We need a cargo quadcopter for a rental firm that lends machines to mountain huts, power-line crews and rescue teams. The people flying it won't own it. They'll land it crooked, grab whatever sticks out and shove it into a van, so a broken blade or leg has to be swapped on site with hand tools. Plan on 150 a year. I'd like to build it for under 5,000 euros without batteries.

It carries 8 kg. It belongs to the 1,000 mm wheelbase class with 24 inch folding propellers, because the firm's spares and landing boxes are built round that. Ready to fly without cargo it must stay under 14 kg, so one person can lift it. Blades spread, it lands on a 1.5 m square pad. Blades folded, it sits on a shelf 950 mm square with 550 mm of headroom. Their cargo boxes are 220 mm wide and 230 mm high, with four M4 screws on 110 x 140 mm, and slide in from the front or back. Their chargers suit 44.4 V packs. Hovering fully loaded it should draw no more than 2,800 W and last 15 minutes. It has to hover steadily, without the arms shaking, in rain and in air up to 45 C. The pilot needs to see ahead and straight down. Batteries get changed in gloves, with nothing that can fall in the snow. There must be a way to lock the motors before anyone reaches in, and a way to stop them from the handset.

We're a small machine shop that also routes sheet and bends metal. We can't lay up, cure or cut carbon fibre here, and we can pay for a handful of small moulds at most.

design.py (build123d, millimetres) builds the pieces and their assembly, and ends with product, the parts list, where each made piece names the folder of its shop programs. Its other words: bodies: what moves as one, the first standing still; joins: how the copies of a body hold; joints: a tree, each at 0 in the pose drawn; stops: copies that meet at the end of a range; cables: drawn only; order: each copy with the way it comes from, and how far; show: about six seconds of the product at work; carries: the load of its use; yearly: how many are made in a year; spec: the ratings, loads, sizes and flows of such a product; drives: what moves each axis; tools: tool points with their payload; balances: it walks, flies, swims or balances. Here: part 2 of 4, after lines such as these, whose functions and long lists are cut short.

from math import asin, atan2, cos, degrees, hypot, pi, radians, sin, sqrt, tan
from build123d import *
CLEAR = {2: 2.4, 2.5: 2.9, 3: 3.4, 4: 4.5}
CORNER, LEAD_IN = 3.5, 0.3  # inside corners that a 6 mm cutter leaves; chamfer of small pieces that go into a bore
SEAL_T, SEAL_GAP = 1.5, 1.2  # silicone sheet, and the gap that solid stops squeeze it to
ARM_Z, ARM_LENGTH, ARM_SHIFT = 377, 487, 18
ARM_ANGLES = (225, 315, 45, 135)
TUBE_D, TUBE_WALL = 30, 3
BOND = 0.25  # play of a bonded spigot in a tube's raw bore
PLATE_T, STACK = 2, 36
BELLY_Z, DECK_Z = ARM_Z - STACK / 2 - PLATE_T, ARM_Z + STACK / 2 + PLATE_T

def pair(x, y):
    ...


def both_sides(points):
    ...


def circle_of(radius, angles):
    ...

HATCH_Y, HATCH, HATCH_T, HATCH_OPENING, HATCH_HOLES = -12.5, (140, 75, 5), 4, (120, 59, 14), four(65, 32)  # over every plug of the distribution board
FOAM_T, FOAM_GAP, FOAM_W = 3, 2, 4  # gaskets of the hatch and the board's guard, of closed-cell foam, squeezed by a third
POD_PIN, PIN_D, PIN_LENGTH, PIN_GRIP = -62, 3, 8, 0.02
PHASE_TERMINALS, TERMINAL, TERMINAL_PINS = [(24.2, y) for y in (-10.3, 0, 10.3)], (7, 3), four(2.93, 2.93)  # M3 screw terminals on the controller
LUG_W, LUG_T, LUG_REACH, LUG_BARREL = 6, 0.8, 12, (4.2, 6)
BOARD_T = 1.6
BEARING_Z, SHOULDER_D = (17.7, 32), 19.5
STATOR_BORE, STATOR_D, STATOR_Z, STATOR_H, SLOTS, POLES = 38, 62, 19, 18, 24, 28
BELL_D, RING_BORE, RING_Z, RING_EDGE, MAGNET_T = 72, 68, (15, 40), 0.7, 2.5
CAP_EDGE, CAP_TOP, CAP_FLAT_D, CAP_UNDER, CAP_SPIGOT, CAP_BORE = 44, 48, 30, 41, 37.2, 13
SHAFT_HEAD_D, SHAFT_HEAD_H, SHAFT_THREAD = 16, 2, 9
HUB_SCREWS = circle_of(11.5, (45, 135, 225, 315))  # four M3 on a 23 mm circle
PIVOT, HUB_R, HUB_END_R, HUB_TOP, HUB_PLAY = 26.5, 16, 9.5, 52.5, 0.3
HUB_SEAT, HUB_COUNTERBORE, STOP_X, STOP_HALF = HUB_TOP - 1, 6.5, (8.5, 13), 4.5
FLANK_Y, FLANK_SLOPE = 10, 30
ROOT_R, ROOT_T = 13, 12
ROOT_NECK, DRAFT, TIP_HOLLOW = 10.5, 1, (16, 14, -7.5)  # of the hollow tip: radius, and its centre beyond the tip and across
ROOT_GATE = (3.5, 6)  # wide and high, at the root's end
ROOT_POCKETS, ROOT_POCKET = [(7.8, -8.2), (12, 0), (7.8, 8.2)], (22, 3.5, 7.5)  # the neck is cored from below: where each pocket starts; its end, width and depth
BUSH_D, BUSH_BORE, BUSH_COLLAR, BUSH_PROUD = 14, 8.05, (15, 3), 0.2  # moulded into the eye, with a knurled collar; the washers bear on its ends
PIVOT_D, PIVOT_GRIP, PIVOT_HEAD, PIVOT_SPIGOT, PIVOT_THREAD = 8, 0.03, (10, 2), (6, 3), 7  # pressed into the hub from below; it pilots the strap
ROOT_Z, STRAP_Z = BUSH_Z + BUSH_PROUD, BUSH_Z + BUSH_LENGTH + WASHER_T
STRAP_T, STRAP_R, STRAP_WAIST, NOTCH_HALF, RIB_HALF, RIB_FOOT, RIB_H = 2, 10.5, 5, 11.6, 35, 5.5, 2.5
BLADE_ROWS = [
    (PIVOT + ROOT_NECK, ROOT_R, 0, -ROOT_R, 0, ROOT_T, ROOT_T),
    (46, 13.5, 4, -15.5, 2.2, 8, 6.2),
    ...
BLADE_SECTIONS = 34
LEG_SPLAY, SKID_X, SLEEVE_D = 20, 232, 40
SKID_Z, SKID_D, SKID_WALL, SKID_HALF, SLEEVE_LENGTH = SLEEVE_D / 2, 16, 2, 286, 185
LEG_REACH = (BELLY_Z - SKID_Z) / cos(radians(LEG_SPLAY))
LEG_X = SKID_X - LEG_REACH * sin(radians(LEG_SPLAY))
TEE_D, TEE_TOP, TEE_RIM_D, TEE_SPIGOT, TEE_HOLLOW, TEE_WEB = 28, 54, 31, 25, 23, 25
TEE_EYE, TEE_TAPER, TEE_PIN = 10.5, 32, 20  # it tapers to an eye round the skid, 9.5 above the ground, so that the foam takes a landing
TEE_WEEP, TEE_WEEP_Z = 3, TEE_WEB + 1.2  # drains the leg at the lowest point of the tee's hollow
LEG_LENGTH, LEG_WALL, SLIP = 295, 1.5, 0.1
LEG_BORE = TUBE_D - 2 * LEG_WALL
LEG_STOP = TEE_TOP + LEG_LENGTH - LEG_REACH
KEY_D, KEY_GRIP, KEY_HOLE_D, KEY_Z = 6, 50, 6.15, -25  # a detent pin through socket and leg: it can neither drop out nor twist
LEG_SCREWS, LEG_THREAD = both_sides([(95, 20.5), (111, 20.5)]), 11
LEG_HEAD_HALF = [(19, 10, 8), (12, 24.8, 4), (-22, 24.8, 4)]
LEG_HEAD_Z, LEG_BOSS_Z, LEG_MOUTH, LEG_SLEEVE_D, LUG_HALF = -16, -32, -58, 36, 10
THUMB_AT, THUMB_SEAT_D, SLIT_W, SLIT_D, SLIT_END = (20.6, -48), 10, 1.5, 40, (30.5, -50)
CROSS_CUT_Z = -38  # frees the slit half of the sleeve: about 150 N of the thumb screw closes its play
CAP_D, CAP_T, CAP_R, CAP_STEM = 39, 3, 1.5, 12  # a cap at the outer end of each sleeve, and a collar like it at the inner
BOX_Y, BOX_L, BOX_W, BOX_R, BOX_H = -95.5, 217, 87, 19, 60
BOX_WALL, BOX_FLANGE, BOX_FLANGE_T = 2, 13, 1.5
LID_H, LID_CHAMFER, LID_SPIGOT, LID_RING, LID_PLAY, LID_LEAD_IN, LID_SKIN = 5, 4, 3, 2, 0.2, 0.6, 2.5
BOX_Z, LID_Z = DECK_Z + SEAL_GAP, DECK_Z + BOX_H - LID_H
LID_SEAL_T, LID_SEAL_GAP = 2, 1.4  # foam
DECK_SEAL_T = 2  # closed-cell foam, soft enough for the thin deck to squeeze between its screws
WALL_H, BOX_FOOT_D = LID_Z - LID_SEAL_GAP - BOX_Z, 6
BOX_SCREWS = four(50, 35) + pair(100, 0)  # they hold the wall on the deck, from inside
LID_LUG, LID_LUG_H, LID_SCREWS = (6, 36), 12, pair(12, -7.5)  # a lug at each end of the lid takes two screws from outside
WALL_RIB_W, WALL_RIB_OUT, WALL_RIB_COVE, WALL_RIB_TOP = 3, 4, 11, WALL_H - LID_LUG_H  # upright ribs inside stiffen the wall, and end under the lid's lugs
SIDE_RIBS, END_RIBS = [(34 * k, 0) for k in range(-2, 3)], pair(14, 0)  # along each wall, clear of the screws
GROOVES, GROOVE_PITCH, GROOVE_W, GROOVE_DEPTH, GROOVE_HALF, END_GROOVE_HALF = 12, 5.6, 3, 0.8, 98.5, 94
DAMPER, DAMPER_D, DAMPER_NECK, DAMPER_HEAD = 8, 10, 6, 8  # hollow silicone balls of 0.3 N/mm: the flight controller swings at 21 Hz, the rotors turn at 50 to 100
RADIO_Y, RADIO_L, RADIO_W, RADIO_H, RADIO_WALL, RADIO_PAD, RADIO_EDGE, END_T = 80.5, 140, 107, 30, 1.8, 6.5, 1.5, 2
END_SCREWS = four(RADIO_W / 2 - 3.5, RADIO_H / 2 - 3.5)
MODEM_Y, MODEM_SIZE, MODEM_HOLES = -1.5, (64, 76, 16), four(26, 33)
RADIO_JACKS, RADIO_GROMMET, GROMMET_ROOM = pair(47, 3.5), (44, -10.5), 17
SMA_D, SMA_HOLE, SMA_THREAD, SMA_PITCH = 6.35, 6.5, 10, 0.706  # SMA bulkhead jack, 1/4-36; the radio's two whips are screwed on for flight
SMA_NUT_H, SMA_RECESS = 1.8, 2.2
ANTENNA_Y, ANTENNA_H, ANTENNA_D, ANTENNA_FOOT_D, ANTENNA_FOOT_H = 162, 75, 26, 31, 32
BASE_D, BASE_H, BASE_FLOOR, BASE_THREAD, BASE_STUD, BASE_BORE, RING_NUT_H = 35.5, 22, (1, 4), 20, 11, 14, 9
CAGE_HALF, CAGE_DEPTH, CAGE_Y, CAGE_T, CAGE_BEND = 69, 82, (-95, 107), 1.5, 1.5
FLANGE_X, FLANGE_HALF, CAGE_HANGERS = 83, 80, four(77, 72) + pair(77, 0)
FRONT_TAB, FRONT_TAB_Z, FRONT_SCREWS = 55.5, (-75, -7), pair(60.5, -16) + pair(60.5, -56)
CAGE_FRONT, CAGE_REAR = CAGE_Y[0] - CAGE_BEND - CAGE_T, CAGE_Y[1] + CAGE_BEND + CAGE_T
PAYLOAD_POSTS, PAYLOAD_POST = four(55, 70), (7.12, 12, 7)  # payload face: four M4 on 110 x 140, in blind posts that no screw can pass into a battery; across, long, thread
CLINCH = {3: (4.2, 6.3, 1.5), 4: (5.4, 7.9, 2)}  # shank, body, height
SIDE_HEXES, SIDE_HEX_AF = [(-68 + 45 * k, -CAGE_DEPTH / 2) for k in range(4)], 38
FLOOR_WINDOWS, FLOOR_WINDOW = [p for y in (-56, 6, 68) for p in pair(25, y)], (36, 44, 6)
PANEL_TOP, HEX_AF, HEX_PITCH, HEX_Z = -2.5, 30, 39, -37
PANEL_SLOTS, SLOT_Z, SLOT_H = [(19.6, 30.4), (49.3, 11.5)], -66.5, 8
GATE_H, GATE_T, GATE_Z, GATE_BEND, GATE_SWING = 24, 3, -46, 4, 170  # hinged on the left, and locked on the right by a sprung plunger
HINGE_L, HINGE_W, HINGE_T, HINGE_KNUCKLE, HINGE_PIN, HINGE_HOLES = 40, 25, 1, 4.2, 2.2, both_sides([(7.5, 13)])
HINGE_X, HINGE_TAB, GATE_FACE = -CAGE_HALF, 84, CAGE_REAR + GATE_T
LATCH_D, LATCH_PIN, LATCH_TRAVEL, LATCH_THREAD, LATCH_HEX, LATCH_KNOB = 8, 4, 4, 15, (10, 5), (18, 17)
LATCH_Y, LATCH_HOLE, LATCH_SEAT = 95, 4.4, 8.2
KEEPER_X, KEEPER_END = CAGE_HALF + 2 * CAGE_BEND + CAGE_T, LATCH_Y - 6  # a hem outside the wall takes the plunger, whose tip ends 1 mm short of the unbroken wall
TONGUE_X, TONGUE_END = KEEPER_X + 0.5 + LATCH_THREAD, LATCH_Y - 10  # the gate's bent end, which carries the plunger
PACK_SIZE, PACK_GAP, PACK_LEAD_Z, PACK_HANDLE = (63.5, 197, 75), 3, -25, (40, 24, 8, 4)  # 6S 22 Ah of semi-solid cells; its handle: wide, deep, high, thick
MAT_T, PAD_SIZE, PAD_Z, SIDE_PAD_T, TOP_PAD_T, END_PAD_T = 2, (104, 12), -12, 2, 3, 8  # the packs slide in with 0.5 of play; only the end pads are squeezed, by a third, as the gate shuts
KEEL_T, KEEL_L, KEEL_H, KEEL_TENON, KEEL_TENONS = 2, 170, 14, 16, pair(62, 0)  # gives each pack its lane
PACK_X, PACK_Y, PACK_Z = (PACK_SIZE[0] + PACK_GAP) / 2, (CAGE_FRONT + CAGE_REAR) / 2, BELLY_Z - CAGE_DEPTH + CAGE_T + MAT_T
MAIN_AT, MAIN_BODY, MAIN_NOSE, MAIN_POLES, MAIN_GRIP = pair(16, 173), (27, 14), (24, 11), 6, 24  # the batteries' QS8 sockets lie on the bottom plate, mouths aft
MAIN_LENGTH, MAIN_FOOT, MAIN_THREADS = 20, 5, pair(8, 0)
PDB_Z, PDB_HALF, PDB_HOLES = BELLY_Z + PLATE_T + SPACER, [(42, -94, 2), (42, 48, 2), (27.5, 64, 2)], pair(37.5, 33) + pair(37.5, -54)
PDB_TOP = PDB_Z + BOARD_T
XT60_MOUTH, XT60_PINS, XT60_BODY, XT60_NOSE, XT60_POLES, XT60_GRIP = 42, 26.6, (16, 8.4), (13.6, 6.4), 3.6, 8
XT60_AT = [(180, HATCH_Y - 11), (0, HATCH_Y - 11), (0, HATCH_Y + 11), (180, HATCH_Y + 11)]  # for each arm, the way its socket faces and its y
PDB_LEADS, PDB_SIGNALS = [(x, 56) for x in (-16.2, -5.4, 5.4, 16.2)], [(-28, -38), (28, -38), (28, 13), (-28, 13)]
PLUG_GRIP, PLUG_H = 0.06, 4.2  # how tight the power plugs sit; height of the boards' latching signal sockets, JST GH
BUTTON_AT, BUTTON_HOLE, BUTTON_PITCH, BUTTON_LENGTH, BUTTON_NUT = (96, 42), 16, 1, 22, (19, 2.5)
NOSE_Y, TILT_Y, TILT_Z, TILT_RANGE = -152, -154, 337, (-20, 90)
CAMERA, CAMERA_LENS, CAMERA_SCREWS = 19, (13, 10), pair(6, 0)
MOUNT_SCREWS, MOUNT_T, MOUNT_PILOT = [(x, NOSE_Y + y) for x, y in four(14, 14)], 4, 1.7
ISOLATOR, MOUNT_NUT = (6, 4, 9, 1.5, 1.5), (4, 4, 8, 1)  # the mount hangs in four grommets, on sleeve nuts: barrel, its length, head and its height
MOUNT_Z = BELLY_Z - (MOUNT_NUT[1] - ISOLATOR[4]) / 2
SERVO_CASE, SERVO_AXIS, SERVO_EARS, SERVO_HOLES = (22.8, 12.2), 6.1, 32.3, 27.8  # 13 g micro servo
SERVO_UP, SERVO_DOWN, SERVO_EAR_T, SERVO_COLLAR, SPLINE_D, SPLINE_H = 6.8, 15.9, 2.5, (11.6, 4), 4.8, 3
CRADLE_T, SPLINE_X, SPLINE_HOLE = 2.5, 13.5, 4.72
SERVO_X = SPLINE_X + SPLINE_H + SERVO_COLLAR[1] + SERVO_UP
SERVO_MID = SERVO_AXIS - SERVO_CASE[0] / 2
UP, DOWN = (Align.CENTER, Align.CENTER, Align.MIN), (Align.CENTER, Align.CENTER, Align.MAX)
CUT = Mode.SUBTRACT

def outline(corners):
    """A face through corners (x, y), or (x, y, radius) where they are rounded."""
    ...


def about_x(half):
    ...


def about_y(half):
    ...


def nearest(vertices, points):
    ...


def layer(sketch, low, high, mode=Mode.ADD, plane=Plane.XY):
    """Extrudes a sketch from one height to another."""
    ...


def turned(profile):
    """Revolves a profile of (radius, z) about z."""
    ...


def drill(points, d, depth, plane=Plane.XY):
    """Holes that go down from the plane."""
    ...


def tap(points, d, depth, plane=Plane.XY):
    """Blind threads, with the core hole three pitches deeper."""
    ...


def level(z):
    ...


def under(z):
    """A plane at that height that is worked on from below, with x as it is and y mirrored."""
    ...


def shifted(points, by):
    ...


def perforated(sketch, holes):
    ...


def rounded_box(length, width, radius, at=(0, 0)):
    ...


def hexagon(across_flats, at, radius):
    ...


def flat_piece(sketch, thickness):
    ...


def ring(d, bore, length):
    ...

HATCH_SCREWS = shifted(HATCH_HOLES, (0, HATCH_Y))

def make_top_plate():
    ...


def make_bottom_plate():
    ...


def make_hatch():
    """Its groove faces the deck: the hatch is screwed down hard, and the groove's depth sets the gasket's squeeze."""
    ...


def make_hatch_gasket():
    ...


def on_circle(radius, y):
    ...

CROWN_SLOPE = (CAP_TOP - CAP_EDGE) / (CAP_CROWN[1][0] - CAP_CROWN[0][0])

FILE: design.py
def make_stator_windings():
    inner, outer, turns = STATOR_BORE / 2 + 3, STATOR_D / 2 - 1.4, 3
    with BuildPart() as coils:
        with Locations(level(STATOR_Z + STATOR_H / 2)), PolarLocations((inner + outer) / 2, SLOTS):
            Box(outer - inner, 5.4, STATOR_H + 2 * turns)
            Box(outer - inner, 3, STATOR_H, mode=CUT)
        with BuildSketch(level(STATOR_Z - turns - 0.6)):  # the laced links from coil to coil
            Circle(outer - 1.5)
            Circle(inner + 2, mode=CUT)
        extrude(amount=1)
    return coils.part


def make_magnet_ring():
    with BuildPart() as rotor:
        with BuildSketch(level(RING_Z[0])):
            Circle(BELL_D / 2)
            Circle(RING_BORE / 2, mode=CUT)
        extrude(amount=RING_Z[1] - RING_Z[0])
        chamfer(rotor.faces().sort_by(Axis.Z)[0].outer_wire().edges(), RING_EDGE)
        with Locations(level(STATOR_Z)), PolarLocations(RING_BORE / 2 - MAGNET_T, POLES):
            Box(MAGNET_T + 0.5, 6, STATOR_H, align=(Align.MIN, Align.CENTER, Align.MIN))
    return rotor.part


# ======== Folding propeller

def hub_outline():
    lean = asin((HUB_R - HUB_END_R) / PIVOT)
    middle, end = (HUB_R * sin(lean), HUB_R * cos(lean)), (PIVOT + HUB_END_R * sin(lean), HUB_END_R * cos(lean))
    with BuildSketch() as face:
        add(outline(about_x(about_y([end, middle]))))
        Circle(HUB_R)
        with Locations(*pair(PIVOT, 0)):
            Circle(HUB_END_R)
    return face.sketch


def hub_stops():
    with BuildSketch() as face:
        with Locations(*pair(sum(STOP_X) / 2, 0)):
            Rectangle(STOP_X[1] - STOP_X[0], 2 * STOP_HALF)
    return face.sketch


def hub_underside(radius):
    """Outside its flat seat, the hub follows the bell's crown."""
    return CAP_TOP - CROWN_SLOPE * max(0, radius - CAP_FLAT_D / 2 - HUB_PLAY / CROWN_SLOPE)


HUB_FLAT_R, HUB_REACH, PIVOT_SEAT = CAP_FLAT_D / 2 + HUB_PLAY / CROWN_SLOPE, PIVOT + HUB_END_R, CAP_TOP + 1
HUB_LOW, FLANK_FOOT = hub_underside(HUB_REACH), (HUB_R + 1, HUB_TOP - (HUB_R + 1 - FLANK_Y) * tan(radians(FLANK_SLOPE)))


def make_hub():
    with BuildPart() as hub:
        layer(hub_outline(), HUB_LOW - 1, HUB_TOP)
        revolve(Plane.XZ * outline([(0, CAP_TOP), (HUB_FLAT_R, CAP_TOP), (HUB_REACH + 1, hub_underside(HUB_REACH + 1)), (HUB_REACH + 1, HUB_LOW - 2), (0, HUB_LOW - 2)]), Axis.Z, mode=CUT)
        for s in (1, -1):
            layer(outline([(s * FLANK_Y, HUB_TOP), (s * FLANK_FOOT[0], HUB_TOP), (s * FLANK_FOOT[0], FLANK_FOOT[1])]), -HUB_REACH, HUB_REACH, CUT, Plane.YZ)
        layer(hub_stops(), HUB_TOP, STRAP_Z - HUB_PLAY)  # they end the blades' folding
        Hole(SHAFT_HEAD_D / 2)
        drill(HUB_SCREWS, HUB_COUNTERBORE, HUB_TOP - HUB_SEAT, level(HUB_TOP))
        with Locations(*HUB_SCREWS):
            Hole(CLEAR[3] / 2)
        with Locations(*pair(PIVOT, 0)):
            Hole((PIVOT_D - PIVOT_GRIP) / 2)
        drill(pair(PIVOT, 0), PIVOT_HEAD[0] + 0.5, PIVOT_SEAT, level(PIVOT_SEAT))
    return hub.part


def strap_outline():
    """Its notches pass the hub's screws, so that a propeller comes off in one piece."""
    with BuildSketch() as face:
        SlotCenterToCenter(2 * PIVOT, 2 * STRAP_R)
        for at in both_sides([(0, STRAP_WAIST + STRAP_R)]):
            add(rounded_box(2 * NOTCH_HALF, 2 * STRAP_R, 3.2, at), mode=CUT)
    return face.sketch


def strap_rib():
    with BuildSketch() as face:
        SlotOverall(2 * RIB_HALF, 2 * RIB_FOOT)
    return face.sketch


def make_hub_strap():
    with BuildPart() as strap:
        layer(strap_outline(), 0, STRAP_T)
        extrude(level(STRAP_T) * strap_rib(), amount=RIB_H, taper=45)
        layer(strap_outline(), 0, STRAP_T + RIB_H, Mode.INTERSECT)
        with Locations(*pair(PIVOT, 0)):
            Hole(CLEAR[3] / 2)
        drill(pair(PIVOT, 0), PIVOT_SPIGOT[0], PIVOT_SPIGOT[1], under(0))
    return strap.part


PIVOT_TOP, SPIGOT_FIT = STRAP_Z + PIVOT_SPIGOT[1] - 0.2, PIVOT_SPIGOT[0] / 2 - 0.02
PIVOT_PROFILE = [(SPIGOT_FIT - LEAD_IN, PIVOT_TOP), (SPIGOT_FIT, PIVOT_TOP - LEAD_IN), (SPIGOT_FIT, STRAP_Z), (PIVOT_D / 2 - LEAD_IN, STRAP_Z), (PIVOT_D / 2, STRAP_Z - LEAD_IN),
                 (PIVOT_D / 2, PIVOT_SEAT), (PIVOT_HEAD[0] / 2, PIVOT_SEAT), (PIVOT_HEAD[0] / 2, PIVOT_SEAT - PIVOT_HEAD[1])]


def make_pivot_pin():
    """It carries the blade in double shear, and its shoulder sets the height of the strap"""
    with BuildPart() as pin:
        turned([(0, PIVOT_TOP)] + PIVOT_PROFILE + [(0, PIVOT_SEAT - PIVOT_HEAD[1])])
        tap([(0, 0)], 3, PIVOT_THREAD, level(PIVOT_TOP))
    return pin.part


BUSH_ENDS = (-BUSH_PROUD, ROOT_T + BUSH_PROUD)
BUSH_BAND = [(ROOT_T + s * BUSH_COLLAR[1]) / 2 for s in (-1, 1)]


def bush_blank():
    with BuildPart() as bush:
        turned([(0, BUSH_ENDS[0]), (BUSH_D / 2, BUSH_ENDS[0]), (BUSH_D / 2, BUSH_BAND[0]), (BUSH_COLLAR[0] / 2, BUSH_BAND[0]),
                (BUSH_COLLAR[0] / 2, BUSH_BAND[1]), (BUSH_D / 2, BUSH_BAND[1]), (BUSH_D / 2, BUSH_ENDS[1]), (0, BUSH_ENDS[1])])
    return bush.part


def make_pivot_bush():
    with BuildPart() as bush:
        add(bush_blank())
        Hole(BUSH_BORE / 2)
    return bush.part


def blade_stations():
    """The blade's rows at even steps, on curves that never overshoot them."""
    rows = BLADE_ROWS
    rates = [[(v - u) / (b[0] - a[0]) for u, v in zip(a, b)] for a, b in zip(rows, rows[1:])]
    slopes = [rates[0], *([2 * p * q / (p + q) if p * q > 0 else 0 for p, q in zip(a, b)] for a, b in zip(rates, rates[1:])), rates[-1]]
    stations = []
    for i in range(BLADE_SECTIONS):
        radius = rows[0][0] + (rows[-1][0] - rows[0][0]) * i / (BLADE_SECTIONS - 1)
        k = max(j for j in range(len(rows) - 1) if rows[j][0] <= radius)
        h = rows[k + 1][0] - rows[k][0]
        t = (radius - rows[k][0]) / h
        stations.append([(1 + 2 * t) * (1 - t) ** 2 * a + t * (1 - t) ** 2 * h * p + t * t * (3 - 2 * t) * b + t * t * (t - 1) * h * q
                         for a, b, p, q in zip(rows[k], rows[k + 1], slopes[k], slopes[k + 1])])
    return stations


def aerofoil(radius, lead_y, lead_z, trail_y, trail_z, thickness, edge):
    """A flat-faced section, thickest at a third of the chord."""
    x, lean = radius - PIVOT, edge * tan(radians(DRAFT))
    back = [(0, 0), (0.04, 0.38), (0.12, 0.73), (0.22, 0.93), (0.34, 1), (0.5, 0.92), (0.66, 0.72), (0.83, 0.4), (1, 0)]
    crown = [Vector(x, lead_y - lean + (trail_y - lead_y + 2 * lean) * t, lead_z + (trail_z - lead_z) * t + edge + (thickness - edge) * h) for t, h in back]
    lead, trail = Vector(x, lead_y, lead_z), Vector(x, trail_y, trail_z)
    return Face(Wire([Edge.make_line(lead, crown[0]), Edge.make_spline(crown, parameters=[t for t, _ in back]), Edge.make_line(crown[-1], trail), Edge.make_line(trail, lead)]))


def root_cores():
    end, width, depth = ROOT_POCKET
    with BuildPart() as cores:
        with BuildSketch(level(depth)):
            for x, y in ROOT_POCKETS:
                with Locations(((x + end) / 2, y)):
                    SlotCenterToCenter(end - x, width)
        extrude(amount=-depth - 1, taper=-DRAFT)
    return cores.part


def make_blade_ccw():
    """24 x 8 inch, about its pivot; blades are paired by their moment about the rotor's axis."""
    hollow, beyond, across = TIP_HOLLOW
    with BuildPart() as blade:
        with BuildSketch():
            with Locations((ROOT_NECK, 0)):
                SlotCenterToCenter(2 * ROOT_NECK, 2 * ROOT_R)
        extrude(amount=ROOT_T, taper=DRAFT)
        split(bisect_by=Plane.YZ.offset(ROOT_NECK), keep=Keep.BOTTOM)
        loft([aerofoil(*row) for row in blade_stations()])
        drill([(BLADE_ROWS[-1][0] - PIVOT + beyond, across)], 2 * hollow, 2 * ROOT_T, level(ROOT_T))
        with BuildSketch(), Locations((1 - ROOT_R, 0)):
            Rectangle(2, ROOT_GATE[0] + 0.4)  # a flat where the gate is trimmed
        extrude(amount=ROOT_GATE[1] + 0.5, taper=DRAFT / 2)
        add([bush_blank(), root_cores()], mode=CUT)
    return blade.part


def make_blade_cw():
    hand = make_blade_ccw()
    with BuildPart() as blade:
        add(mirror(hand, Plane.XZ, mode=Mode.PRIVATE))
    return blade.part


# ======== Landing gear

LEG_FACE = Plane(Rot(0, LEG_SPLAY, 0))  # the face that lies on the bottom plate
LEG_TAPS = shifted(LEG_SCREWS, (-LEG_X, 0))


def leg_sleeve(sides=(1,)):
    """With the clamp's lug; higher up, a like boss on the other side takes the detent pin."""
    with BuildSketch() as face:
        Circle(LEG_SLEEVE_D / 2)
        for s in sides:
            add(outline(about_y([(LUG_HALF, 0), (LUG_HALF, s * LEG_HEAD_HALF[1][1], 1)])))
            fillet(nearest(face.vertices(), pair(LUG_HALF, s * on_circle(LEG_SLEEVE_D / 2, LUG_HALF))), 6.5)
    return face.sketch


def make_leg_socket():
    with BuildPart() as socket:
        layer(outline(about_x(LEG_HEAD_HALF)), LEG_HEAD_Z, 12)
        split(bisect_by=LEG_FACE, keep=Keep.BOTTOM)
        layer(leg_sleeve((1, -1)), LEG_BOSS_Z, LEG_HEAD_Z)
        layer(leg_sleeve(), LEG_MOUTH, LEG_BOSS_Z)
        drill([(0, 0)], TUBE_D + SLIP, LEG_STOP - LEG_MOUTH, level(LEG_STOP))  # blind: the head roofs the leg
        with Locations(under(LEG_MOUTH)):
            Cone((TUBE_D + SLIP) / 2 + 0.8, (TUBE_D + SLIP) / 2, 0.8, rotation=(180, 0, 0), align=UP, mode=CUT)
        tap(LEG_TAPS, 4, LEG_THREAD, LEG_FACE)
        with BuildSketch(Plane.YZ):
            with Locations((SLIT_END[0], SLIT_END[1] - SLIT_D / 2)):
                SlotCenterToCenter(SLIT_D, SLIT_D, rotation=90)
        extrude(amount=SLIT_W / 2, both=True, mode=CUT)
        drill([THUMB_AT], THUMB_SEAT_D, LUG_HALF, Plane.YZ.offset(2 * LUG_HALF))
        drill([THUMB_AT], CLEAR[4], LUG_HALF, Plane.YZ.offset(LUG_HALF))
        drill([THUMB_AT], 4, LUG_HALF + 1, Plane.YZ)
        with Locations((0, TUBE_D, CROSS_CUT_Z)):
            Box(2 * TUBE_D, 2 * TUBE_D, SLIT_W, mode=CUT)
        drill([(0, KEY_Z)], KEY_HOLE_D, 2 * TUBE_D, Plane.XZ.offset(TUBE_D))
    return socket.part


LEG_KEY_Z = LEG_LENGTH + KEY_Z - LEG_STOP


def make_leg_tube():
    with BuildPart() as tube:
        add(ring(TUBE_D, LEG_BORE, LEG_LENGTH))
        drill([(0, LEG_KEY_Z)], KEY_HOLE_D, 2 * TUBE_D, Plane.XZ.offset(TUBE_D))
    return tube.part


TEE_END, TEE_SPIGOT_R = -TEE_EYE - 0.5, (LEG_BORE - BOND) / 2
TEE_LOWER = [(TEE_D / 2, TEE_END), (TEE_D / 2, TEE_TOP - 4), (TEE_RIM_D / 2, TEE_TOP - 2.5), (TEE_RIM_D / 2, TEE_TOP)]
TEE_UPPER = [(TEE_SPIGOT_R - 0.5, TEE_TOP + TEE_SPIGOT), (TEE_SPIGOT_R, TEE_TOP + TEE_SPIGOT - 0.5), (TEE_SPIGOT_R, TEE_TOP), (TEE_RIM_D / 2, TEE_TOP)]


def tee_eye():
    """Seen along the skid: the two flanks, which run out of the round body, and the eye."""
    top = (TEE_D / 2, TEE_TAPER)
    lean = atan2(*top) - asin(TEE_EYE / hypot(*top))
    foot = (TEE_EYE * cos(lean), -TEE_EYE * sin(lean))
    with BuildSketch() as face:
        add(outline(about_y([foot, (foot[0] + (TEE_TOP - foot[1]) * tan(lean), TEE_TOP)])))
        Circle(TEE_EYE)
    return face.sketch


def make_tee():
    with BuildPart() as tee:
        turned([(0, TEE_END)] + TEE_LOWER + TEE_UPPER[-2::-1] + [(TEE_HOLLOW / 2, TEE_TOP + TEE_SPIGOT), (TEE_HOLLOW / 2, TEE_WEB), (0, TEE_WEB)])
        layer(outline(about_y([(TEE_D, 2 * TEE_END), (TEE_D, TEE_TAPER + 1)])) - tee_eye(), -TEE_D, TEE_D, CUT, Plane.XZ)
        Cylinder((SKID_D + SLIP) / 2, 2 * TEE_D, rotation=(90, 0, 0), mode=CUT)
        Cylinder((PIN_D - PIN_GRIP) / 2, 2 * TEE_D, rotation=(0, 90, 0), mode=CUT)
        drill([(0, TEE_WEEP_Z)], TEE_WEEP, TEE_D - TEE_HOLLOW, Plane.YZ.offset(TEE_D / 2 - TEE_HOLLOW))
    return tee.part


def make_skid():
    with BuildPart() as skid:
        with BuildSketch(Plane.XZ):
            Circle(SKID_D / 2)
            Circle(SKID_D / 2 - SKID_WALL, mode=CUT)
        extrude(amount=SKID_HALF, both=True)
        Cylinder((PIN_D + SLIP) / 2, 2 * SKID_D, rotation=(0, 90, 0), mode=CUT)
    return skid.part


SLEEVE_BORE, COLLAR_BORE = SKID_D - 1, SKID_D - 0.4  # stretched over the skid


def make_sleeve():
    return ring(SLEEVE_D, SLEEVE_BORE, SLEEVE_LENGTH)


STEM_R, BARB = SKID_D / 2 - SKID_WALL + 0.2, 0.4
BARBS = [corner for z in (-3, -7) for corner in ((STEM_R, z), (STEM_R + BARB, z), (STEM_R + BARB, z - 1))]
SKID_CAP = [(0, CAP_T), (CAP_D / 2, CAP_T, CAP_R), (CAP_D / 2, 0), (STEM_R, 0), *BARBS, (STEM_R - 0.8, -CAP_STEM), (STEM_R - 2.2, -CAP_STEM), (STEM_R - 2.4, 0, 1), (0, 0)]


def make_skid_cap():
    with BuildPart() as cap:
        turned(SKID_CAP)
    return cap.part


def make_sleeve_collar():
    with BuildPart() as collar:
        turned([(COLLAR_BORE / 2, 0), (CAP_D / 2, 0), (CAP_D / 2, CAP_T, CAP_R), (COLLAR_BORE / 2, CAP_T, 1)])
    return collar.part


# ======== Avionics enclosure

def box_outline(inset=0):
    return rounded_box(BOX_L - 2 * inset, BOX_W - 2 * inset, BOX_R - inset)


def box_band(width, holes=()):
    with BuildSketch() as face:
        add(box_outline())
        add(box_outline(width), mode=CUT)
    return perforated(face.sketch, holes)


def box_ends():
    return [Plane(Rot(0, 0, turn) * Plane.YZ.offset(BOX_L / 2).location) for turn in (0, 180)]


def wall_rib():
    """It stands on the x axis, with a cove on each side."""
    crest = WALL_RIB_W / 2
    foot = crest + on_circle(WALL_RIB_COVE, WALL_RIB_COVE - WALL_RIB_OUT)
    with BuildSketch() as face:
        with BuildLine():
            RadiusArc((-foot, 0), (-crest, WALL_RIB_OUT), -WALL_RIB_COVE)
            Line((-crest, WALL_RIB_OUT), (crest, WALL_RIB_OUT))
            RadiusArc((crest, WALL_RIB_OUT), (foot, 0), -WALL_RIB_COVE)
            Polyline((foot, 0), (foot, -BOX_WALL), (-foot, -BOX_WALL), (-foot, 0))
        make_face()
    return face.sketch


def box_room():
    """Between the ribs."""
    rib = wall_rib()
    with BuildSketch() as face:
        add(box_outline(BOX_WALL))
        for turn, across, places in ((0, BOX_W, SIDE_RIBS), (90, BOX_L, END_RIBS), (180, BOX_W, SIDE_RIBS), (270, BOX_L, END_RIBS)):
            with Locations(Rot(0, 0, turn) * Pos(0, BOX_WALL - across / 2)), Locations(*places):
                add(rib, mode=CUT)
    return face.sketch


def make_enclosure():
    with BuildPart() as box:
        layer(box_outline(), 0, WALL_H)
        layer(box_outline(BOX_WALL), WALL_RIB_TOP, WALL_H, CUT)
        layer(box_room(), BOX_FLANGE_T, WALL_RIB_TOP, CUT)
        layer(box_outline(BOX_FLANGE), 0, BOX_FLANGE_T, CUT)
        with Locations(*BOX_SCREWS):
            Cylinder(BOX_FOOT_D / 2, SEAL_GAP, align=DOWN)  # feet that stand through the gasket
            Hole(CLEAR[3] / 2)
        for end in box_ends():
            drill(shifted(LID_SCREWS, (0, LID_Z - BOX_Z)), CLEAR[3], BOX_WALL, end)
    return box.part


def deck_gasket_sketch():
    return box_band(BOX_FLANGE, [(BOX_SCREWS, BOX_FOOT_D + 0.4)])


def make_deck_gasket():
    return flat_piece(deck_gasket_sketch(), DECK_SEAL_T)


def make_lid_gasket():
    return flat_piece(box_band(BOX_WALL), LID_SEAL_T)


def lid_pocket():
    inset = BOX_WALL + LID_PLAY
    return rounded_box(BOX_L - 2 * (inset + LID_LUG[0]), BOX_W - 2 * (inset + LID_RING), BOX_R - inset - LID_RING)


def lid_lugs():
    with BuildSketch() as face:
        with Locations(*pair(BOX_L / 2 - BOX_WALL - LID_PLAY - LID_LUG[0] / 2, 0)):
            RectangleRounded(*LID_LUG, 1)
    return face.sketch


def lid_grooves():
    """Each groove's y and half its length."""
    return [((k - (GROOVES - 1) / 2) * GROOVE_PITCH, END_GROOVE_HALF if k in (0, GROOVES - 1) else GROOVE_HALF) for k in range(GROOVES)]

def make_lid():
    with BuildPart() as lid:
        layer(box_outline(), 0, LID_H)
        chamfer(lid.faces().sort_by(Axis.Z)[-1].edges(), LID_CHAMFER)
        with BuildSketch(level(LID_H)):
            for y, half in lid_grooves():
                with Locations((0, y)):
                    SlotOverall(2 * half, GROOVE_W)
        extrude(amount=-GROOVE_DEPTH, mode=CUT)
        layer(box_outline(BOX_WALL + LID_PLAY), -LID_SPIGOT, 0)
        layer(lid_pocket(), -LID_SPIGOT, LID_H - LID_SKIN, CUT)
        layer(lid_lugs(), -LID_LUG_H, -LID_SPIGOT)
        chamfer([edge for face in lid.faces().group_by(Axis.Z)[0] for edge in face.edges()], LID_LEAD_IN)
        for end in box_ends():
            drill(LID_SCREWS, 3, BOX_WALL + LID_PLAY + LID_LUG[0], end)
    return lid.part


# ======== Radio case and antenna bases

CASE_OUTSIDE = about_y([(RADIO_W / 2, -RADIO_H / 2), (RADIO_W / 2, RADIO_H / 2 - RADIO_EDGE), (RADIO_W / 2 - RADIO_EDGE, RADIO_H / 2)])
CASE_INSIDE = about_x(about_y([(RADIO_W / 2 - RADIO_WALL, RADIO_H / 2 - RADIO_PAD), (RADIO_W / 2 - RADIO_PAD, RADIO_H / 2 - RADIO_PAD), (RADIO_W / 2 - RADIO_PAD, RADIO_H / 2 - RADIO_WALL)]))
CASE_SCREWS, END_THREAD = shifted(MODEM_HOLES, (0, MODEM_Y)), 7


def make_radio_case():
    """A length of a stock instrument case profile. End plates and jacks are bedded in sealant, and the floor drains."""
    with BuildPart() as case:
        layer(outline(CASE_OUTSIDE), -RADIO_L / 2, RADIO_L / 2, plane=Plane.YZ)
        layer(outline(CASE_INSIDE), -RADIO_L / 2, RADIO_L / 2, CUT, Plane.YZ)
        drill(RADIO_JACKS, SMA_HOLE, RADIO_H / 2, level(RADIO_H / 2))
        drill(CASE_SCREWS, CLEAR[3], RADIO_H / 2)
        drill([RADIO_GROMMET], GROMMET_ROOM, RADIO_H / 2)
        for turn in (0, 180):
            tap(END_SCREWS, 2.5, END_THREAD, Plane(Rot(0, 0, turn) * Plane.YZ.offset(RADIO_L / 2).location))
    return case.part


def radio_end_sketch():
    return perforated(rounded_box(RADIO_W, RADIO_H, 1), [(END_SCREWS, CLEAR[2.5])])


def make_radio_end():
    return flat_piece(radio_end_sketch(), END_T)


BASE_RELIEF = (BASE_THREAD / 2 - 0.8, 1.8)
BASE_CUP = [(ANTENNA_FOOT_D / 2 + 0.6, BASE_H), (ANTENNA_FOOT_D / 2 + 0.1, BASE_H - 0.5), (ANTENNA_FOOT_D / 2 + 0.1, BASE_FLOOR[1]), (SMA_HOLE / 2, BASE_FLOOR[1])]
BASE_OUTSIDE = [(BASE_D / 2 - 0.8, BASE_H), (BASE_D / 2, BASE_H - 0.8), (BASE_D / 2, 0)]
BASE_STUD_SIDE = [(BASE_THREAD / 2 - 0.8, -BASE_STUD), (BASE_THREAD / 2, 0.8 - BASE_STUD), (BASE_THREAD / 2, -BASE_RELIEF[1]), (BASE_RELIEF[0], -BASE_RELIEF[1]), (BASE_RELIEF[0], 0)]


def make_antenna_base():
    """A cup for the antenna, with an M20 x 1 stud through the top plate."""
    with BuildPart() as base:
        turned(BASE_OUTSIDE + BASE_STUD_SIDE[::-1] + [(BASE_BORE / 2, -BASE_STUD), (BASE_BORE / 2, BASE_FLOOR[0]), (SMA_HOLE / 2, BASE_FLOOR[0])] + BASE_CUP[::-1])
    return base.part


NUT_OUTSIDE = [(BASE_D / 2 - 0.8, 0), (BASE_D / 2, -0.8), (BASE_D / 2, -RING_NUT_H)]
NUT_PIN_HOLES, NUT_PIN_D = circle_of(14, range(0, 360, 60)), 4


def make_ring_nut():
    with BuildPart() as nut:
        turned(NUT_OUTSIDE + [(BASE_THREAD / 2, -RING_NUT_H), (BASE_THREAD / 2, 0)])
        with Locations(*NUT_PIN_HOLES):
            Hole(NUT_PIN_D / 2)  # for a pin spanner
    return nut.part


# ======== Battery cage

FACING_FRONT = Plane.XZ  # its offsets run toward -y


def hinge_screws(side):
    """On the gate for side 1, on the cage for -1."""
    return [(HINGE_X + side * x, GATE_Z + z) for x, z in HINGE_HOLES]


def keeper_sketch():
    """An open hem at the right wall's end: the gate shuts against its bend, and the plunger drops into its outer leaf."""
    with BuildSketch() as face:
        with Locations((CAGE_HALF + CAGE_BEND, CAGE_Y[1])):
            Circle(CAGE_BEND + CAGE_T)
            Circle(CAGE_BEND, mode=CUT)
        split(bisect_by=FACING_FRONT.offset(-CAGE_Y[1]), keep=Keep.BOTTOM)
        with Locations((KEEPER_X, CAGE_Y[1])):
            Rectangle(CAGE_T, CAGE_Y[1] - KEEPER_END, align=Align.MAX)
    return face.sketch


def make_cage():
    x, t, r, low = CAGE_HALF, CAGE_T, CAGE_BEND, -CAGE_DEPTH
    with BuildPart() as cage:
        layer(outline(about_y([(x, low, r + t), (x, -t - r), (x - t, -t - r), (x - t, low + t, r)])), -CAGE_Y[1], -CAGE_Y[0], plane=FACING_FRONT)
        for s in (1, -1):
            sided = lambda corners: outline([(s * c[0], *c[1:]) for c in corners])
            layer(sided([(x, -2 * (t + r)), (x, -t, r), (FLANGE_X, -t), (FLANGE_X, 0), (x - t, 0, r + t), (x - t, -2 * (t + r))]), -FLANGE_HALF, FLANGE_HALF, plane=FACING_FRONT)
            layer(sided([(x, CAGE_Y[0] + 1), (x, CAGE_FRONT, r + t), (FRONT_TAB, CAGE_FRONT), (FRONT_TAB, CAGE_FRONT + t), (x - t, CAGE_FRONT + t, r), (x - t, CAGE_Y[0] + 1)]), *FRONT_TAB_Z)
        hinge_tab = [(t - x, CAGE_Y[1]), (t - x, GATE_FACE, r + t), (-HINGE_TAB, GATE_FACE), (-HINGE_TAB, GATE_FACE - t), (-x, GATE_FACE - t, r), (-x, CAGE_Y[1])]
        layer(outline(hinge_tab), GATE_Z - HINGE_L / 2, GATE_Z + HINGE_L / 2)
        layer(keeper_sketch(), GATE_Z - GATE_H / 2, GATE_Z + GATE_H / 2)
        for at in SIDE_HEXES:
            layer(hexagon(SIDE_HEX_AF, at, 3), -FLANGE_X, FLANGE_X, CUT, Plane.YZ)
        for window in [rounded_box(*FLOOR_WINDOW, at) for at in FLOOR_WINDOWS] + keel_slots():
            layer(window, low, low + t, CUT)
        drill(CAGE_HANGERS, CLEAR[4], t)
        drill(PAYLOAD_POSTS, PAYLOAD_POST[0] - PIN_GRIP, t, level(low + t))
        drill(FRONT_SCREWS, CLINCH[3][0], t, FACING_FRONT.offset(-CAGE_FRONT))
        drill(hinge_screws(-1), CLINCH[3][0], t, FACING_FRONT.offset(t - GATE_FACE))
        drill([(LATCH_Y, GATE_Z)], LATCH_HOLE, t, Plane.YZ.offset(KEEPER_X))
    return cage.part


def cage_front_sketch():
    with BuildSketch() as face:
        add(outline(about_y([(CAGE_HALF, -CAGE_DEPTH, 2), (CAGE_HALF, PANEL_TOP, 2)])))
        for k in (-1, 0, 1):
            add(hexagon(HEX_AF, (k * HEX_PITCH, HEX_Z), 2), mode=CUT)
        for x, length in PANEL_SLOTS:
            for at in pair(x, SLOT_Z):
                add(rounded_box(length, SLOT_H, 2, at), mode=CUT)
    return perforated(face.sketch, [(FRONT_SCREWS, CLEAR[3])])


def make_cage_front():
    return flat_piece(cage_front_sketch(), PLATE_T)


GATE_ROOT = HINGE_X + HINGE_KNUCKLE / 2


def gate_sketch(end):
    """The bar, wider under the hinge, as far as that x."""
    wide = HINGE_X + HINGE_W / 2 + 2
    half = [(end, GATE_H / 2), (wide + (HINGE_L - GATE_H) / 2, GATE_H / 2, 5), (wide, HINGE_L / 2, 3), (GATE_ROOT, HINGE_L / 2, 1)]
    return perforated(outline([(x, GATE_Z + z, *r) for x, z, *r in about_x(half)]), [(hinge_screws(1), CLINCH[3][0])])


def make_gate():
    """The batteries' leads pass over it, and their handles under it"""
    inner, start = TONGUE_X - GATE_T, TONGUE_X - 3 * GATE_BEND
    with BuildPart() as gate:
        layer(gate_sketch(start), -GATE_FACE, -CAGE_REAR, plane=FACING_FRONT)
        tongue = [(start, GATE_FACE), (TONGUE_X, GATE_FACE, GATE_BEND + GATE_T), (TONGUE_X, TONGUE_END), (inner, TONGUE_END), (inner, CAGE_REAR, GATE_BEND), (start, CAGE_REAR)]
        layer(outline(tongue), GATE_Z - GATE_H / 2, GATE_Z + GATE_H / 2)
        drill([(LATCH_Y, GATE_Z)], LATCH_SEAT, GATE_T, Plane.YZ.offset(TONGUE_X))
    return gate.part


def keel_slots():
    return [rounded_box(KEEL_T + 0.2, KEEL_TENON + 1, 0.4, (0, PACK_Y + along)) for along, _ in KEEL_TENONS]


def make_battery_keel():
    with BuildSketch() as face:
        add(outline(about_y([(KEEL_L / 2, 0), (KEEL_L / 2 - 2 * KEEL_H, KEEL_H, KEEL_H)])))
        with Locations(*KEEL_TENONS):
            Rectangle(KEEL_TENON, 2 * CAGE_T)
    return flat_piece(face.sketch, KEEL_T)


def battery_mat_sketch():
    with BuildSketch() as face:
        add(rounded_box(2 * (CAGE_HALF - CAGE_T - CAGE_BEND), PACK_SIZE[1] - 2, 3, (0, PACK_Y)))
        for at in FLOOR_WINDOWS:
            add(rounded_box(*FLOOR_WINDOW, at), mode=CUT)
        add(rounded_box(KEEL_T + 2, KEEL_L + 2, 1, (0, PACK_Y)), mode=CUT)
    return face.sketch


def make_battery_mat():
    return flat_piece(battery_mat_sketch(), MAT_T)


def make_top_pad():
    return flat_piece(rounded_box(*PAD_SIZE, 3), TOP_PAD_T)


def make_side_pad():
    return flat_piece(rounded_box(*PAD_SIZE, 3), SIDE_PAD_T)


def make_end_pad():
    return flat_piece(rounded_box(*PAD_SIZE, 3), END_PAD_T)


def xt60_pins():
    return [(XT60_PINS * cos(radians(turn)), y + s * XT60_POLES) for turn, y in XT60_AT for s in (1, -1)]


def pdb_sketch():
    return perforated(outline(about_y(PDB_HALF)), [(PDB_HOLES, 3.2), (PDB_LEADS, 4.4), (xt60_pins(), 2.7)])


def make_distribution_board():
    return flat_piece(pdb_sketch(), BOARD_T)


# ======== Camera mount: origin on the tilt axis, in the middle of the camera

MOUNT_HOLES = shifted(MOUNT_SCREWS, (0, -TILT_Y))
SERVO_SCREWS = [(SERVO_MID + s * SERVO_HOLES / 2, 0) for s in (1, -1)]


def make_camera_mount():
    top, leg_t, (hole, _, flange, _, web) = MOUNT_Z - TILT_Z, 6, ISOLATOR
    front, rear = SERVO_MID - SERVO_EARS / 2 - 0.5, SERVO_MID + SERVO_EARS / 2 + 0.5
    (x, back), rim = MOUNT_HOLES[0], flange / 2 + 2
    with BuildPart() as mount:
        layer(outline([(-x - rim, back + rim, rim), (-x - rim, front, rim), (SERVO_X + leg_t, front), (SERVO_X + leg_t, rear), (x + rim, back + rim, rim)]), top - MOUNT_T, top)
        layer(outline([(front, top), (front, -4.5, 2), (rear, -4.5, 2), (rear, top)]), SERVO_X, SERVO_X + leg_t, plane=Plane.YZ)
        with Locations((SERVO_X, SERVO_MID, 0)):
            Box(4 * leg_t, SERVO_CASE[0] + 0.5, SERVO_CASE[1] + 0.5, mode=CUT)
        drill(MOUNT_HOLES, hole, MOUNT_T, level(top))
        drill(MOUNT_HOLES, flange + 1, MOUNT_T, level(top - web))
        drill(SERVO_SCREWS, MOUNT_PILOT, leg_t, Plane.YZ.offset(SERVO_X + leg_t))
    return mount.part


def make_camera_cradle():
    back = CAMERA / 2 + CRADLE_T
    with BuildPart() as cradle:
        layer(outline([(-CAMERA / 2, CAMERA / 2), (CAMERA / 2 + 0.3, CAMERA / 2), (CAMERA / 2 + 0.3, -5), (SPLINE_X + SPLINE_H - 0.5, -5), (SPLINE_X + SPLINE_H - 0.5, 5), (SPLINE_X, back, 2), (-CAMERA / 2, back)]), -5, 5)
        drill([(0, 0)], SPLINE_HOLE, SPLINE_H, Plane.YZ.offset(SPLINE_X + SPLINE_H))  # the servo's 21-tooth spline presses in
        drill([(0, 0)], CLEAR[2], SPLINE_X, Plane.YZ.offset(SPLINE_X))
        drill([(0, 0)], 4.4, 3, Plane.YZ.offset(SPLINE_X - 1.5))
        drill(CAMERA_SCREWS, CLEAR[2], CRADLE_T, FACING_FRONT.offset(-CAMERA / 2))
    return cradle.part


# ======== Bought parts

def hex_prism(across_flats, low, high, mode=Mode.ADD):
    layer(outline(circle_of(across_flats / sqrt(3), range(0, 360, 60))), low, high, mode)


def shank(d, length):
    return [(0, -length), (0.38 * d, -length), (d / 2, 0.12 * d - length), (d / 2, 0)]


def make_cap_screw(d, length):
    head, key = {2: (3.8, 1.5), 2.5: (4.5, 2), 3: (5.5, 2.5), 4: (7, 3)}[d]
    with BuildPart() as screw:
        turned(shank(d, length) + [(head / 2, 0), (head / 2, 0.9 * d), (0.45 * head, d), (0, d)])
        hex_prism(key, 0.45 * d, d, CUT)
    return screw.part


def make_button_screw(d, length):
    head, high, key = {2.5: (4.7, 1.4, 1.5), 3: (5.7, 1.65, 2), 4: (7.6, 2.2, 2.5)}[d]
    with BuildPart() as screw:
        turned(shank(d, length) + [(head / 2, 0), (head / 2, 0.15 * high), (0.42 * head, 0.55 * high), (0.22 * head, high), (0, high)])
        hex_prism(key, 0.35 * high, high, CUT)
    return screw.part


def make_tapping_screw(d, length):
    with BuildPart() as screw:
        turned([(0, -length), (0.1 * d, -length), (d / 2, 0.8 * d - length), (d / 2, 0), (0.95 * d, 0), (0.95 * d, 0.48 * d), (0.62 * d, 0.83 * d), (0, 0.83 * d)])
    return screw.part


def make_thumb_screw(length):
    with BuildPart() as screw:
        turned(shank(4, length) + [(4, 0), (4, 6), (7.6, 6), (8, 6.4), (8, 9.1), (7.6, 9.5), (0, 9.5)])
        with Locations(level(7.75)), PolarLocations(8, 24):
            Box(0.8, 0.8, 3.5, rotation=(0, 0, 45), mode=CUT)
    return screw.part


def make_nut(d, across_flats, height, collar=0):
    with BuildPart() as nut:
        hex_prism(across_flats, 0, height)
        if collar:
            Cylinder(0.45 * across_flats, height + collar, align=UP)
        Hole(d / 2)
    return nut.part


def make_clinch_nut(d):
    neck, body, height = CLINCH[d]
    with BuildPart() as nut:
        turned([(d / 2, -0.9), (neck / 2, -0.9), (neck / 2, 0), (body / 2, 0), (body / 2, height), (d / 2, height)])
    return nut.part


def make_dowel(d, length):
    with BuildPart() as pin:
        Cylinder(d / 2, length, align=UP)
        chamfer(pin.edges().filter_by(GeomType.CIRCLE), d / 10)
    return pin.part


def make_grommet(hole, bore, flange, lip, panel):
    with BuildPart() as grommet:
        half = [(bore / 2, lip, 0.2 * lip), (flange / 2, lip, 0.4 * lip), (flange / 2, 0, 0.4 * lip), (hole / 2, 0)]
        turned(half + [(r, -panel - z, *rounding) for r, z, *rounding in reversed(half)])
    return grommet.part


def make_wave_washer(d, bore, thickness, high):
    def waves(radius):
        return Edge.make_spline([(x, y, (high - thickness) / 2 * (1 + cos(3 * atan2(y, x)))) for x, y in circle_of(radius, range(0, 360, 10))], periodic=True)

    with BuildPart() as washer:
        extrude(Face.make_surface_from_curves(waves(bore / 2), waves(d / 2)), amount=thickness, dir=(0, 0, 1))
    return washer.part


def make_payload_post():
    d, length, deep = PAYLOAD_POST
    with BuildPart() as post:
        Cylinder(d / 2, length, align=UP)
        drill([(0, 0)], 4, deep, level(length))
    return post.part


def make_sleeve_nut():
    barrel, length, head, high = MOUNT_NUT
    with BuildPart() as nut:
        turned([(3 / 2, 0), (barrel / 2, 0), (barrel / 2, -length), (head / 2, -length), (head / 2, -length - high, high / 2), (3 / 2, -length - high)])
        hex_prism(3, -length - high, -length, CUT)
    return nut.part


def make_terminal():
    with BuildPart() as terminal:
        Box(TERMINAL[0], *TERMINAL, align=UP)
        Hole(3 / 2)
    return terminal.part


def make_lug():
    d, length = LUG_BARREL
    with BuildPart() as lug:
        Cylinder(LUG_W / 2, LUG_T, align=UP)
        Box(LUG_REACH - length + 1, d, LUG_T, align=(Align.MAX, Align.CENTER, Align.MIN))
        with Locations((length / 2 - LUG_REACH, 0, d / 2)):
            Cylinder(d / 2, length, rotation=(0, 90, 0))
        Hole(3.2 / 2)
    return lug.part


KEY_EYE_Z, KEY_RING, KEY_WIRE = 7.25, 25, 1.5


def make_detent_pin():
    r, tip, ball = KEY_D / 2, -KEY_GRIP - 7, 2.5
    with BuildPart() as pin:
        turned([(0, tip), (0.7 * r, tip), (r, tip + 0.3 * r), (r, 0), (5, 0), (5, 2), (r, 2), (r, 10, 0.8), (0, 10)])
        with Locations(level(2)), Locations(*pair(1.75 + r, 0)):
            Box(KEY_D, 2 * KEY_D, 8, align=UP, mode=CUT)
        drill([(0, KEY_EYE_Z)], 2.5, 2 * KEY_D, Plane.YZ.offset(KEY_D))
        with Locations((r + 0.55 - ball / 2, 0, -KEY_GRIP - ball / 2)):
            Sphere(ball / 2)
    return pin.part


def make_detent_ring():
    with BuildPart() as pull:
        with Locations((0, 0, KEY_EYE_Z + (KEY_RING - KEY_WIRE) / 2)):
            Torus((KEY_RING - KEY_WIRE) / 2, KEY_WIRE / 2, rotation=(90, 0, 0))
    return pull.part


def hinge_leaf(side, knuckles):
    pitch, r = HINGE_L / 3, HINGE_KNUCKLE / 2
    with BuildPart() as leaf:
        layer(outline(about_x([(side * (r + 0.2), HINGE_L / 2), (side * HINGE_W / 2, HINGE_L / 2, HINGE_T / 2)])), 0, HINGE_T)
        for k in knuckles:
            wide = pitch - 0.15 * (k == 0)
            with Locations((side * (r + 0.2) / 2, k * pitch, 0)):
                Box(r + 0.2, wide, HINGE_T, align=UP)
            with Locations((0, k * pitch, r)):
                Cylinder(r, wide, rotation=(90, 0, 0))
        with Locations(*[(side * x, y) for x, y in HINGE_HOLES]):
            Hole(3.3 / 2)
    return leaf.part


def make_fixed_leaf():
    with BuildPart() as leaf:
        add(hinge_leaf(-1, (-1, 1)))
        with Locations((0, 0, HINGE_KNUCKLE / 2)):
            Cylinder(HINGE_PIN / 2, HINGE_L, rotation=(90, 0, 0))
    return leaf.part


def make_moving_leaf():
    with BuildPart() as leaf:
        add(hinge_leaf(1, (0,)))
        with Locations((0, 0, HINGE_KNUCKLE / 2)):
            Cylinder(HINGE_PIN / 2 + 0.03, HINGE_L, rotation=(90, 0, 0), mode=CUT)
    return leaf.part


def make_latch_body():
    with BuildPart() as body:
        turned(shank(LATCH_D, LATCH_THREAD) + [(0, 0)])
        hex_prism(LATCH_HEX[0], 0, LATCH_HEX[1])
        Hole(LATCH_PIN / 2 + 0.03)
    return body.part


def make_latch_plunger():
    r, tip, low, (knob, high) = LATCH_PIN / 2, -LATCH_THREAD - LATCH_TRAVEL, LATCH_HEX[1] + 0.3, LATCH_KNOB
    with BuildPart() as plunger:
        turned([(0, tip), (r - LEAD_IN, tip), (r, tip + LEAD_IN), (r, low), (0.3 * knob, low), (0.3 * knob, low + high / 3, 4), (knob / 2, low + 0.6 * high, 2), (knob / 2, low + high, 4), (0, low + high)])
    return plunger.part


def make_damper():
    """Its necks snap into the deck and the module's base."""
    neck, wall = DAMPER_NECK / 2, 0.8
    half = [(neck - 1.2, -PLATE_T - 2), (neck, -PLATE_T - 2), (DAMPER_HEAD / 2, -PLATE_T), (neck, -PLATE_T), (neck, 0), (DAMPER_HEAD / 2, 0), (DAMPER_D / 2, DAMPER / 2 - 1)]
    hollow = [(DAMPER_D / 2 - wall, DAMPER / 2 - 1), (DAMPER_HEAD / 2 - wall, wall), (neck - 1.2, wall)]
    with BuildPart() as damper:
        turned(half + [(r, DAMPER - z) for r, z in reversed(hollow + half)] + hollow)
    return damper.part


def make_module(size, holes, base=None):
    """A cased electronic unit: on a base plate with four holes, or with four M3 threads underneath."""
    with BuildPart() as module:
        layer(rounded_box(*size[:2], 3), 0, size[2])
        chamfer(module.faces().sort_by(Axis.Z)[-1].edges(), 1)
        if base:
            layer(perforated(rounded_box(size[0], base[0], 3), [(holes, DAMPER_NECK)]), 0, base[1])
        else:
            drill(holes, 3, 7, under(0))
    return module.part


def make_sma_jack():
    with BuildPart() as jack:
        hex_prism(8, -2, 0)
        Cylinder(SMA_D / 2, SMA_THREAD, align=UP)
        Cylinder(2, 8, align=DOWN)
        drill([(0, 0)], 4.6, 2, level(SMA_THREAD))
    return jack.part


def make_antenna():
    low = BASE_FLOOR[1]
    with BuildPart() as antenna:
        turned([(0, low), (ANTENNA_FOOT_D / 2, low), (ANTENNA_FOOT_D / 2, ANTENNA_FOOT_H, 1), (ANTENNA_D / 2, ANTENNA_FOOT_H + 3, 3), (ANTENNA_D / 2, ANTENNA_H, 0.8), (0, ANTENNA_H)])
        drill([(0, 0)], SMA_D, 8, under(low))
        drill([(0, 0)], 10, SMA_RECESS, under(low))
    return antenna.part


def make_button():
    r = BUTTON_HOLE / 2
    with BuildPart() as button:
        turned([(0, -BUTTON_LENGTH), (r, -BUTTON_LENGTH), (r, 0), (r + 1, 0), (r + 1, 1), (r, 1.8), (r - 2, 1.8), (r - 2, 4), (0, 4)])
    return button.part


def keyed(width, height):
    """The section of a power plug: two corners are cut, so that it goes in one way only."""
    return outline(about_x([(width / 2, height / 5), (width / 2 - 0.3 * height, height / 2), (-width / 2, height / 2)]))


def make_xt60_socket():
    with BuildPart() as socket:
        Box(*XT60_BODY, XT60_MOUTH - XT60_PINS + 2, align=DOWN)
        layer(keyed(*XT60_NOSE), -8, 0, CUT)
    return socket.part


def make_xt60_plug():
    with BuildPart() as plug:
        layer(keyed(XT60_BODY[0] - 0.4, XT60_BODY[1] - 0.4), 0, XT60_GRIP)
        layer(keyed(*(size + PLUG_GRIP for size in XT60_NOSE)), -7.5, 0)
    return plug.part


MAIN_MOUTH = Plane((0, MAIN_LENGTH / 2, MAIN_FOOT + MAIN_BODY[1] / 2), x_dir=(1, 0, 0), z_dir=(0, 1, 0))


def make_main_socket():
    with BuildPart() as socket:
        Box(MAIN_BODY[0], MAIN_LENGTH, MAIN_FOOT + MAIN_BODY[1], align=UP)
        layer(keyed(*MAIN_NOSE), -12, 0, CUT, MAIN_MOUTH)
        drill(MAIN_THREADS, 3, MAIN_FOOT, under(0))
    return socket.part


def make_main_plug():
    with BuildPart() as plug:
        layer(keyed(*MAIN_BODY), 0, MAIN_GRIP)
        layer(keyed(*(size + PLUG_GRIP for size in MAIN_NOSE)), -11.5, 0)
    return plug.part


def make_battery():
    wide, deep, high, bar = PACK_HANDLE
    with BuildPart() as pack:
        Box(*PACK_SIZE, align=UP)
        fillet(pack.edges(), 4)
        with BuildSketch(level(high / 2 + bar)):
            with Locations((0, PACK_SIZE[1] / 2)):
                RectangleRounded(wide, 2 * deep, 2 * bar)
                RectangleRounded(wide - 2 * bar, 2 * (deep - bar), bar, mode=CUT)
        extrude(amount=high / 2, both=True)
    return pack.part


def make_camera():
    with BuildPart() as camera:
        Box(CAMERA, CAMERA, CAMERA)
        fillet(camera.edges().filter_by(Axis.Y), 2)
        with Locations(FACING_FRONT.offset(CAMERA / 2)):
            Cylinder(CAMERA_LENS[0] / 2, CAMERA_LENS[1], align=UP)
        drill([(0, 0)], CAMERA_LENS[0] - 4, 1, FACING_FRONT.offset(CAMERA / 2 + CAMERA_LENS[1]))
        drill(CAMERA_SCREWS, 2, 5, FACING_FRONT.offset(5 - CAMERA / 2))
    return camera.part


def make_servo_case():
    with BuildPart() as case:
        layer(rounded_box(*SERVO_CASE, 0.6, (SERVO_MID, 0)), -SERVO_DOWN, SERVO_UP)
        layer(perforated(rounded_box(SERVO_EARS, SERVO_CASE[1], 1, (SERVO_MID, 0)), [(SERVO_SCREWS, 2.3)]), 0, SERVO_EAR_T)
        with Locations(level(SERVO_UP)):
            Cylinder(SERVO_COLLAR[0] / 2, SERVO_COLLAR[1], align=UP)
        drill([(0, 0)], SPLINE_D + 0.1, 2, level(SERVO_UP + SERVO_COLLAR[1]))
    return case.part


def make_servo_output():
    top = SERVO_UP + SERVO_COLLAR[1] + SPLINE_H
    with BuildPart() as output:
        with Locations(level(top)):
            Cylinder(SPLINE_D / 2, SPLINE_H + 2, align=DOWN)
        drill([(0, 0)], 2, 4.5, level(top))
    return output.part


# ======== Where things stand

ARMS = [Pos(0, ARM_SHIFT if a < 180 else -ARM_SHIFT, ARM_Z) * Rot(0, 0, a) for a in ARM_ANGLES]
PODS = [arm * Pos(ARM_LENGTH, 0, 0) for arm in ARMS]
ROTORS = [pod * Rot(0, 0, 90) for pod in PODS]
PIVOTS = [rotor * Rot(0, 0, turn) * Pos(PIVOT, 0, 0) for rotor in ROTORS for turn in (0, 180)]
FLIP, ALONG_X, FORWARD, REARWARD = Rot(180, 0, 0), Rot(0, 90, 0), Rot(90, 0, 0), Rot(-90, 0, 0)
CLAMPS = [arm * side for side in (FLIP, Location()) for arm in ARMS]
SIDES = [Rot(0, 0, 0), Rot(0, 0, 180)]
TEES = [side * Pos(SKID_X, 0, SKID_Z) * Rot(0, -LEG_SPLAY, 0) for side in SIDES]
LEG_SOCKETS = [tee * Pos(0, 0, LEG_REACH) for tee in TEES]
SKID_ENDS = [tee * end * Pos(0, 0, SKID_HALF) for tee in TEES for end in (FORWARD, REARWARD)]
DECK, BELLY = Pos(0, 0, DECK_Z), Pos(0, 0, BELLY_Z)
RADIO = Pos(0, RADIO_Y, DECK_Z + RADIO_H / 2)
RADIO_ENDS = [RADIO * side * Plane.YZ.offset(RADIO_L / 2).location for side in SIDES]
MASTS = [Pos(0, y, DECK_Z) for y in (-ANTENNA_Y, ANTENNA_Y)]
XT60_FRAMES = [Pos(0, y, PDB_TOP + XT60_BODY[1] / 2) * Rot(0, 0, turn) for turn, y in XT60_AT]
XT60S = [frame * Plane.YZ.offset(XT60_MOUTH).location for frame in XT60_FRAMES]
GIMBAL = Pos(0, TILT_Y, TILT_Z)
SERVO = GIMBAL * Plane((SERVO_X, 0, 0), x_dir=(0, 1, 0), z_dir=(-1, 0, 0)).location
FRONT_PANEL, GATE = Pos(0, CAGE_FRONT, BELLY_Z) * FORWARD, Pos(0, GATE_FACE, BELLY_Z) * FORWARD
HINGE, LATCH = Pos(HINGE_X, GATE_FACE, BELLY_Z + GATE_Z) * REARWARD, Pos(TONGUE_X, LATCH_Y, BELLY_Z + GATE_Z) * ALONG_X
LEG_KEYS = [socket * Pos(0, -LEG_HEAD_HALF[1][1], KEY_Z) * FORWARD for socket in LEG_SOCKETS]
BOX_ENDS = [Pos(0, BOX_Y, LID_Z) * end.location for end in box_ends()]


def at(frames, points=((0, 0),), z=0, turn=Location()):
    """Places at the given points and height of each frame."""
    return [frame * Pos(x, y, z) * turn for frame in (frames if isinstance(frames, list) else [frames]) for x, y in points]


def put(piece, places):
    return [place * piece for place in places]


if __name__ == "__main__":
    m3x6, m3x8, m4x10, clinch_m3 = make_button_screw(3, 6), make_button_screw(3, 8), make_button_screw(4, 10), make_clinch_nut(3)
    m25x8, m3x5, tapping_screw, lock_nut = make_button_screw(2.5, 8), make_button_screw(3, 5), make_tapping_screw(2.2, 8), make_nut(3, 5.5, 2.4, 1.6)
    bearings = [place for pod in PODS for z in BEARING_Z for place in at(pod, z=z)]
    assembly = Compound(children=[
        Pos(0, 0, DECK_Z - PLATE_T) * make_top_plate(),  # Top plate-1
        BELLY * make_bottom_plate(),  # Bottom plate-1
        Pos(0, HATCH_Y, DECK_Z + HATCH_T) * FLIP * make_hatch(),  # Hatch-1
        Pos(0, HATCH_Y, DECK_Z + FOAM_GAP - FOAM_T) * make_hatch_gasket(),  # Hatch gasket-1
        *put(m3x8, at(DECK, HATCH_SCREWS, HATCH_T)),  # Hatch screw
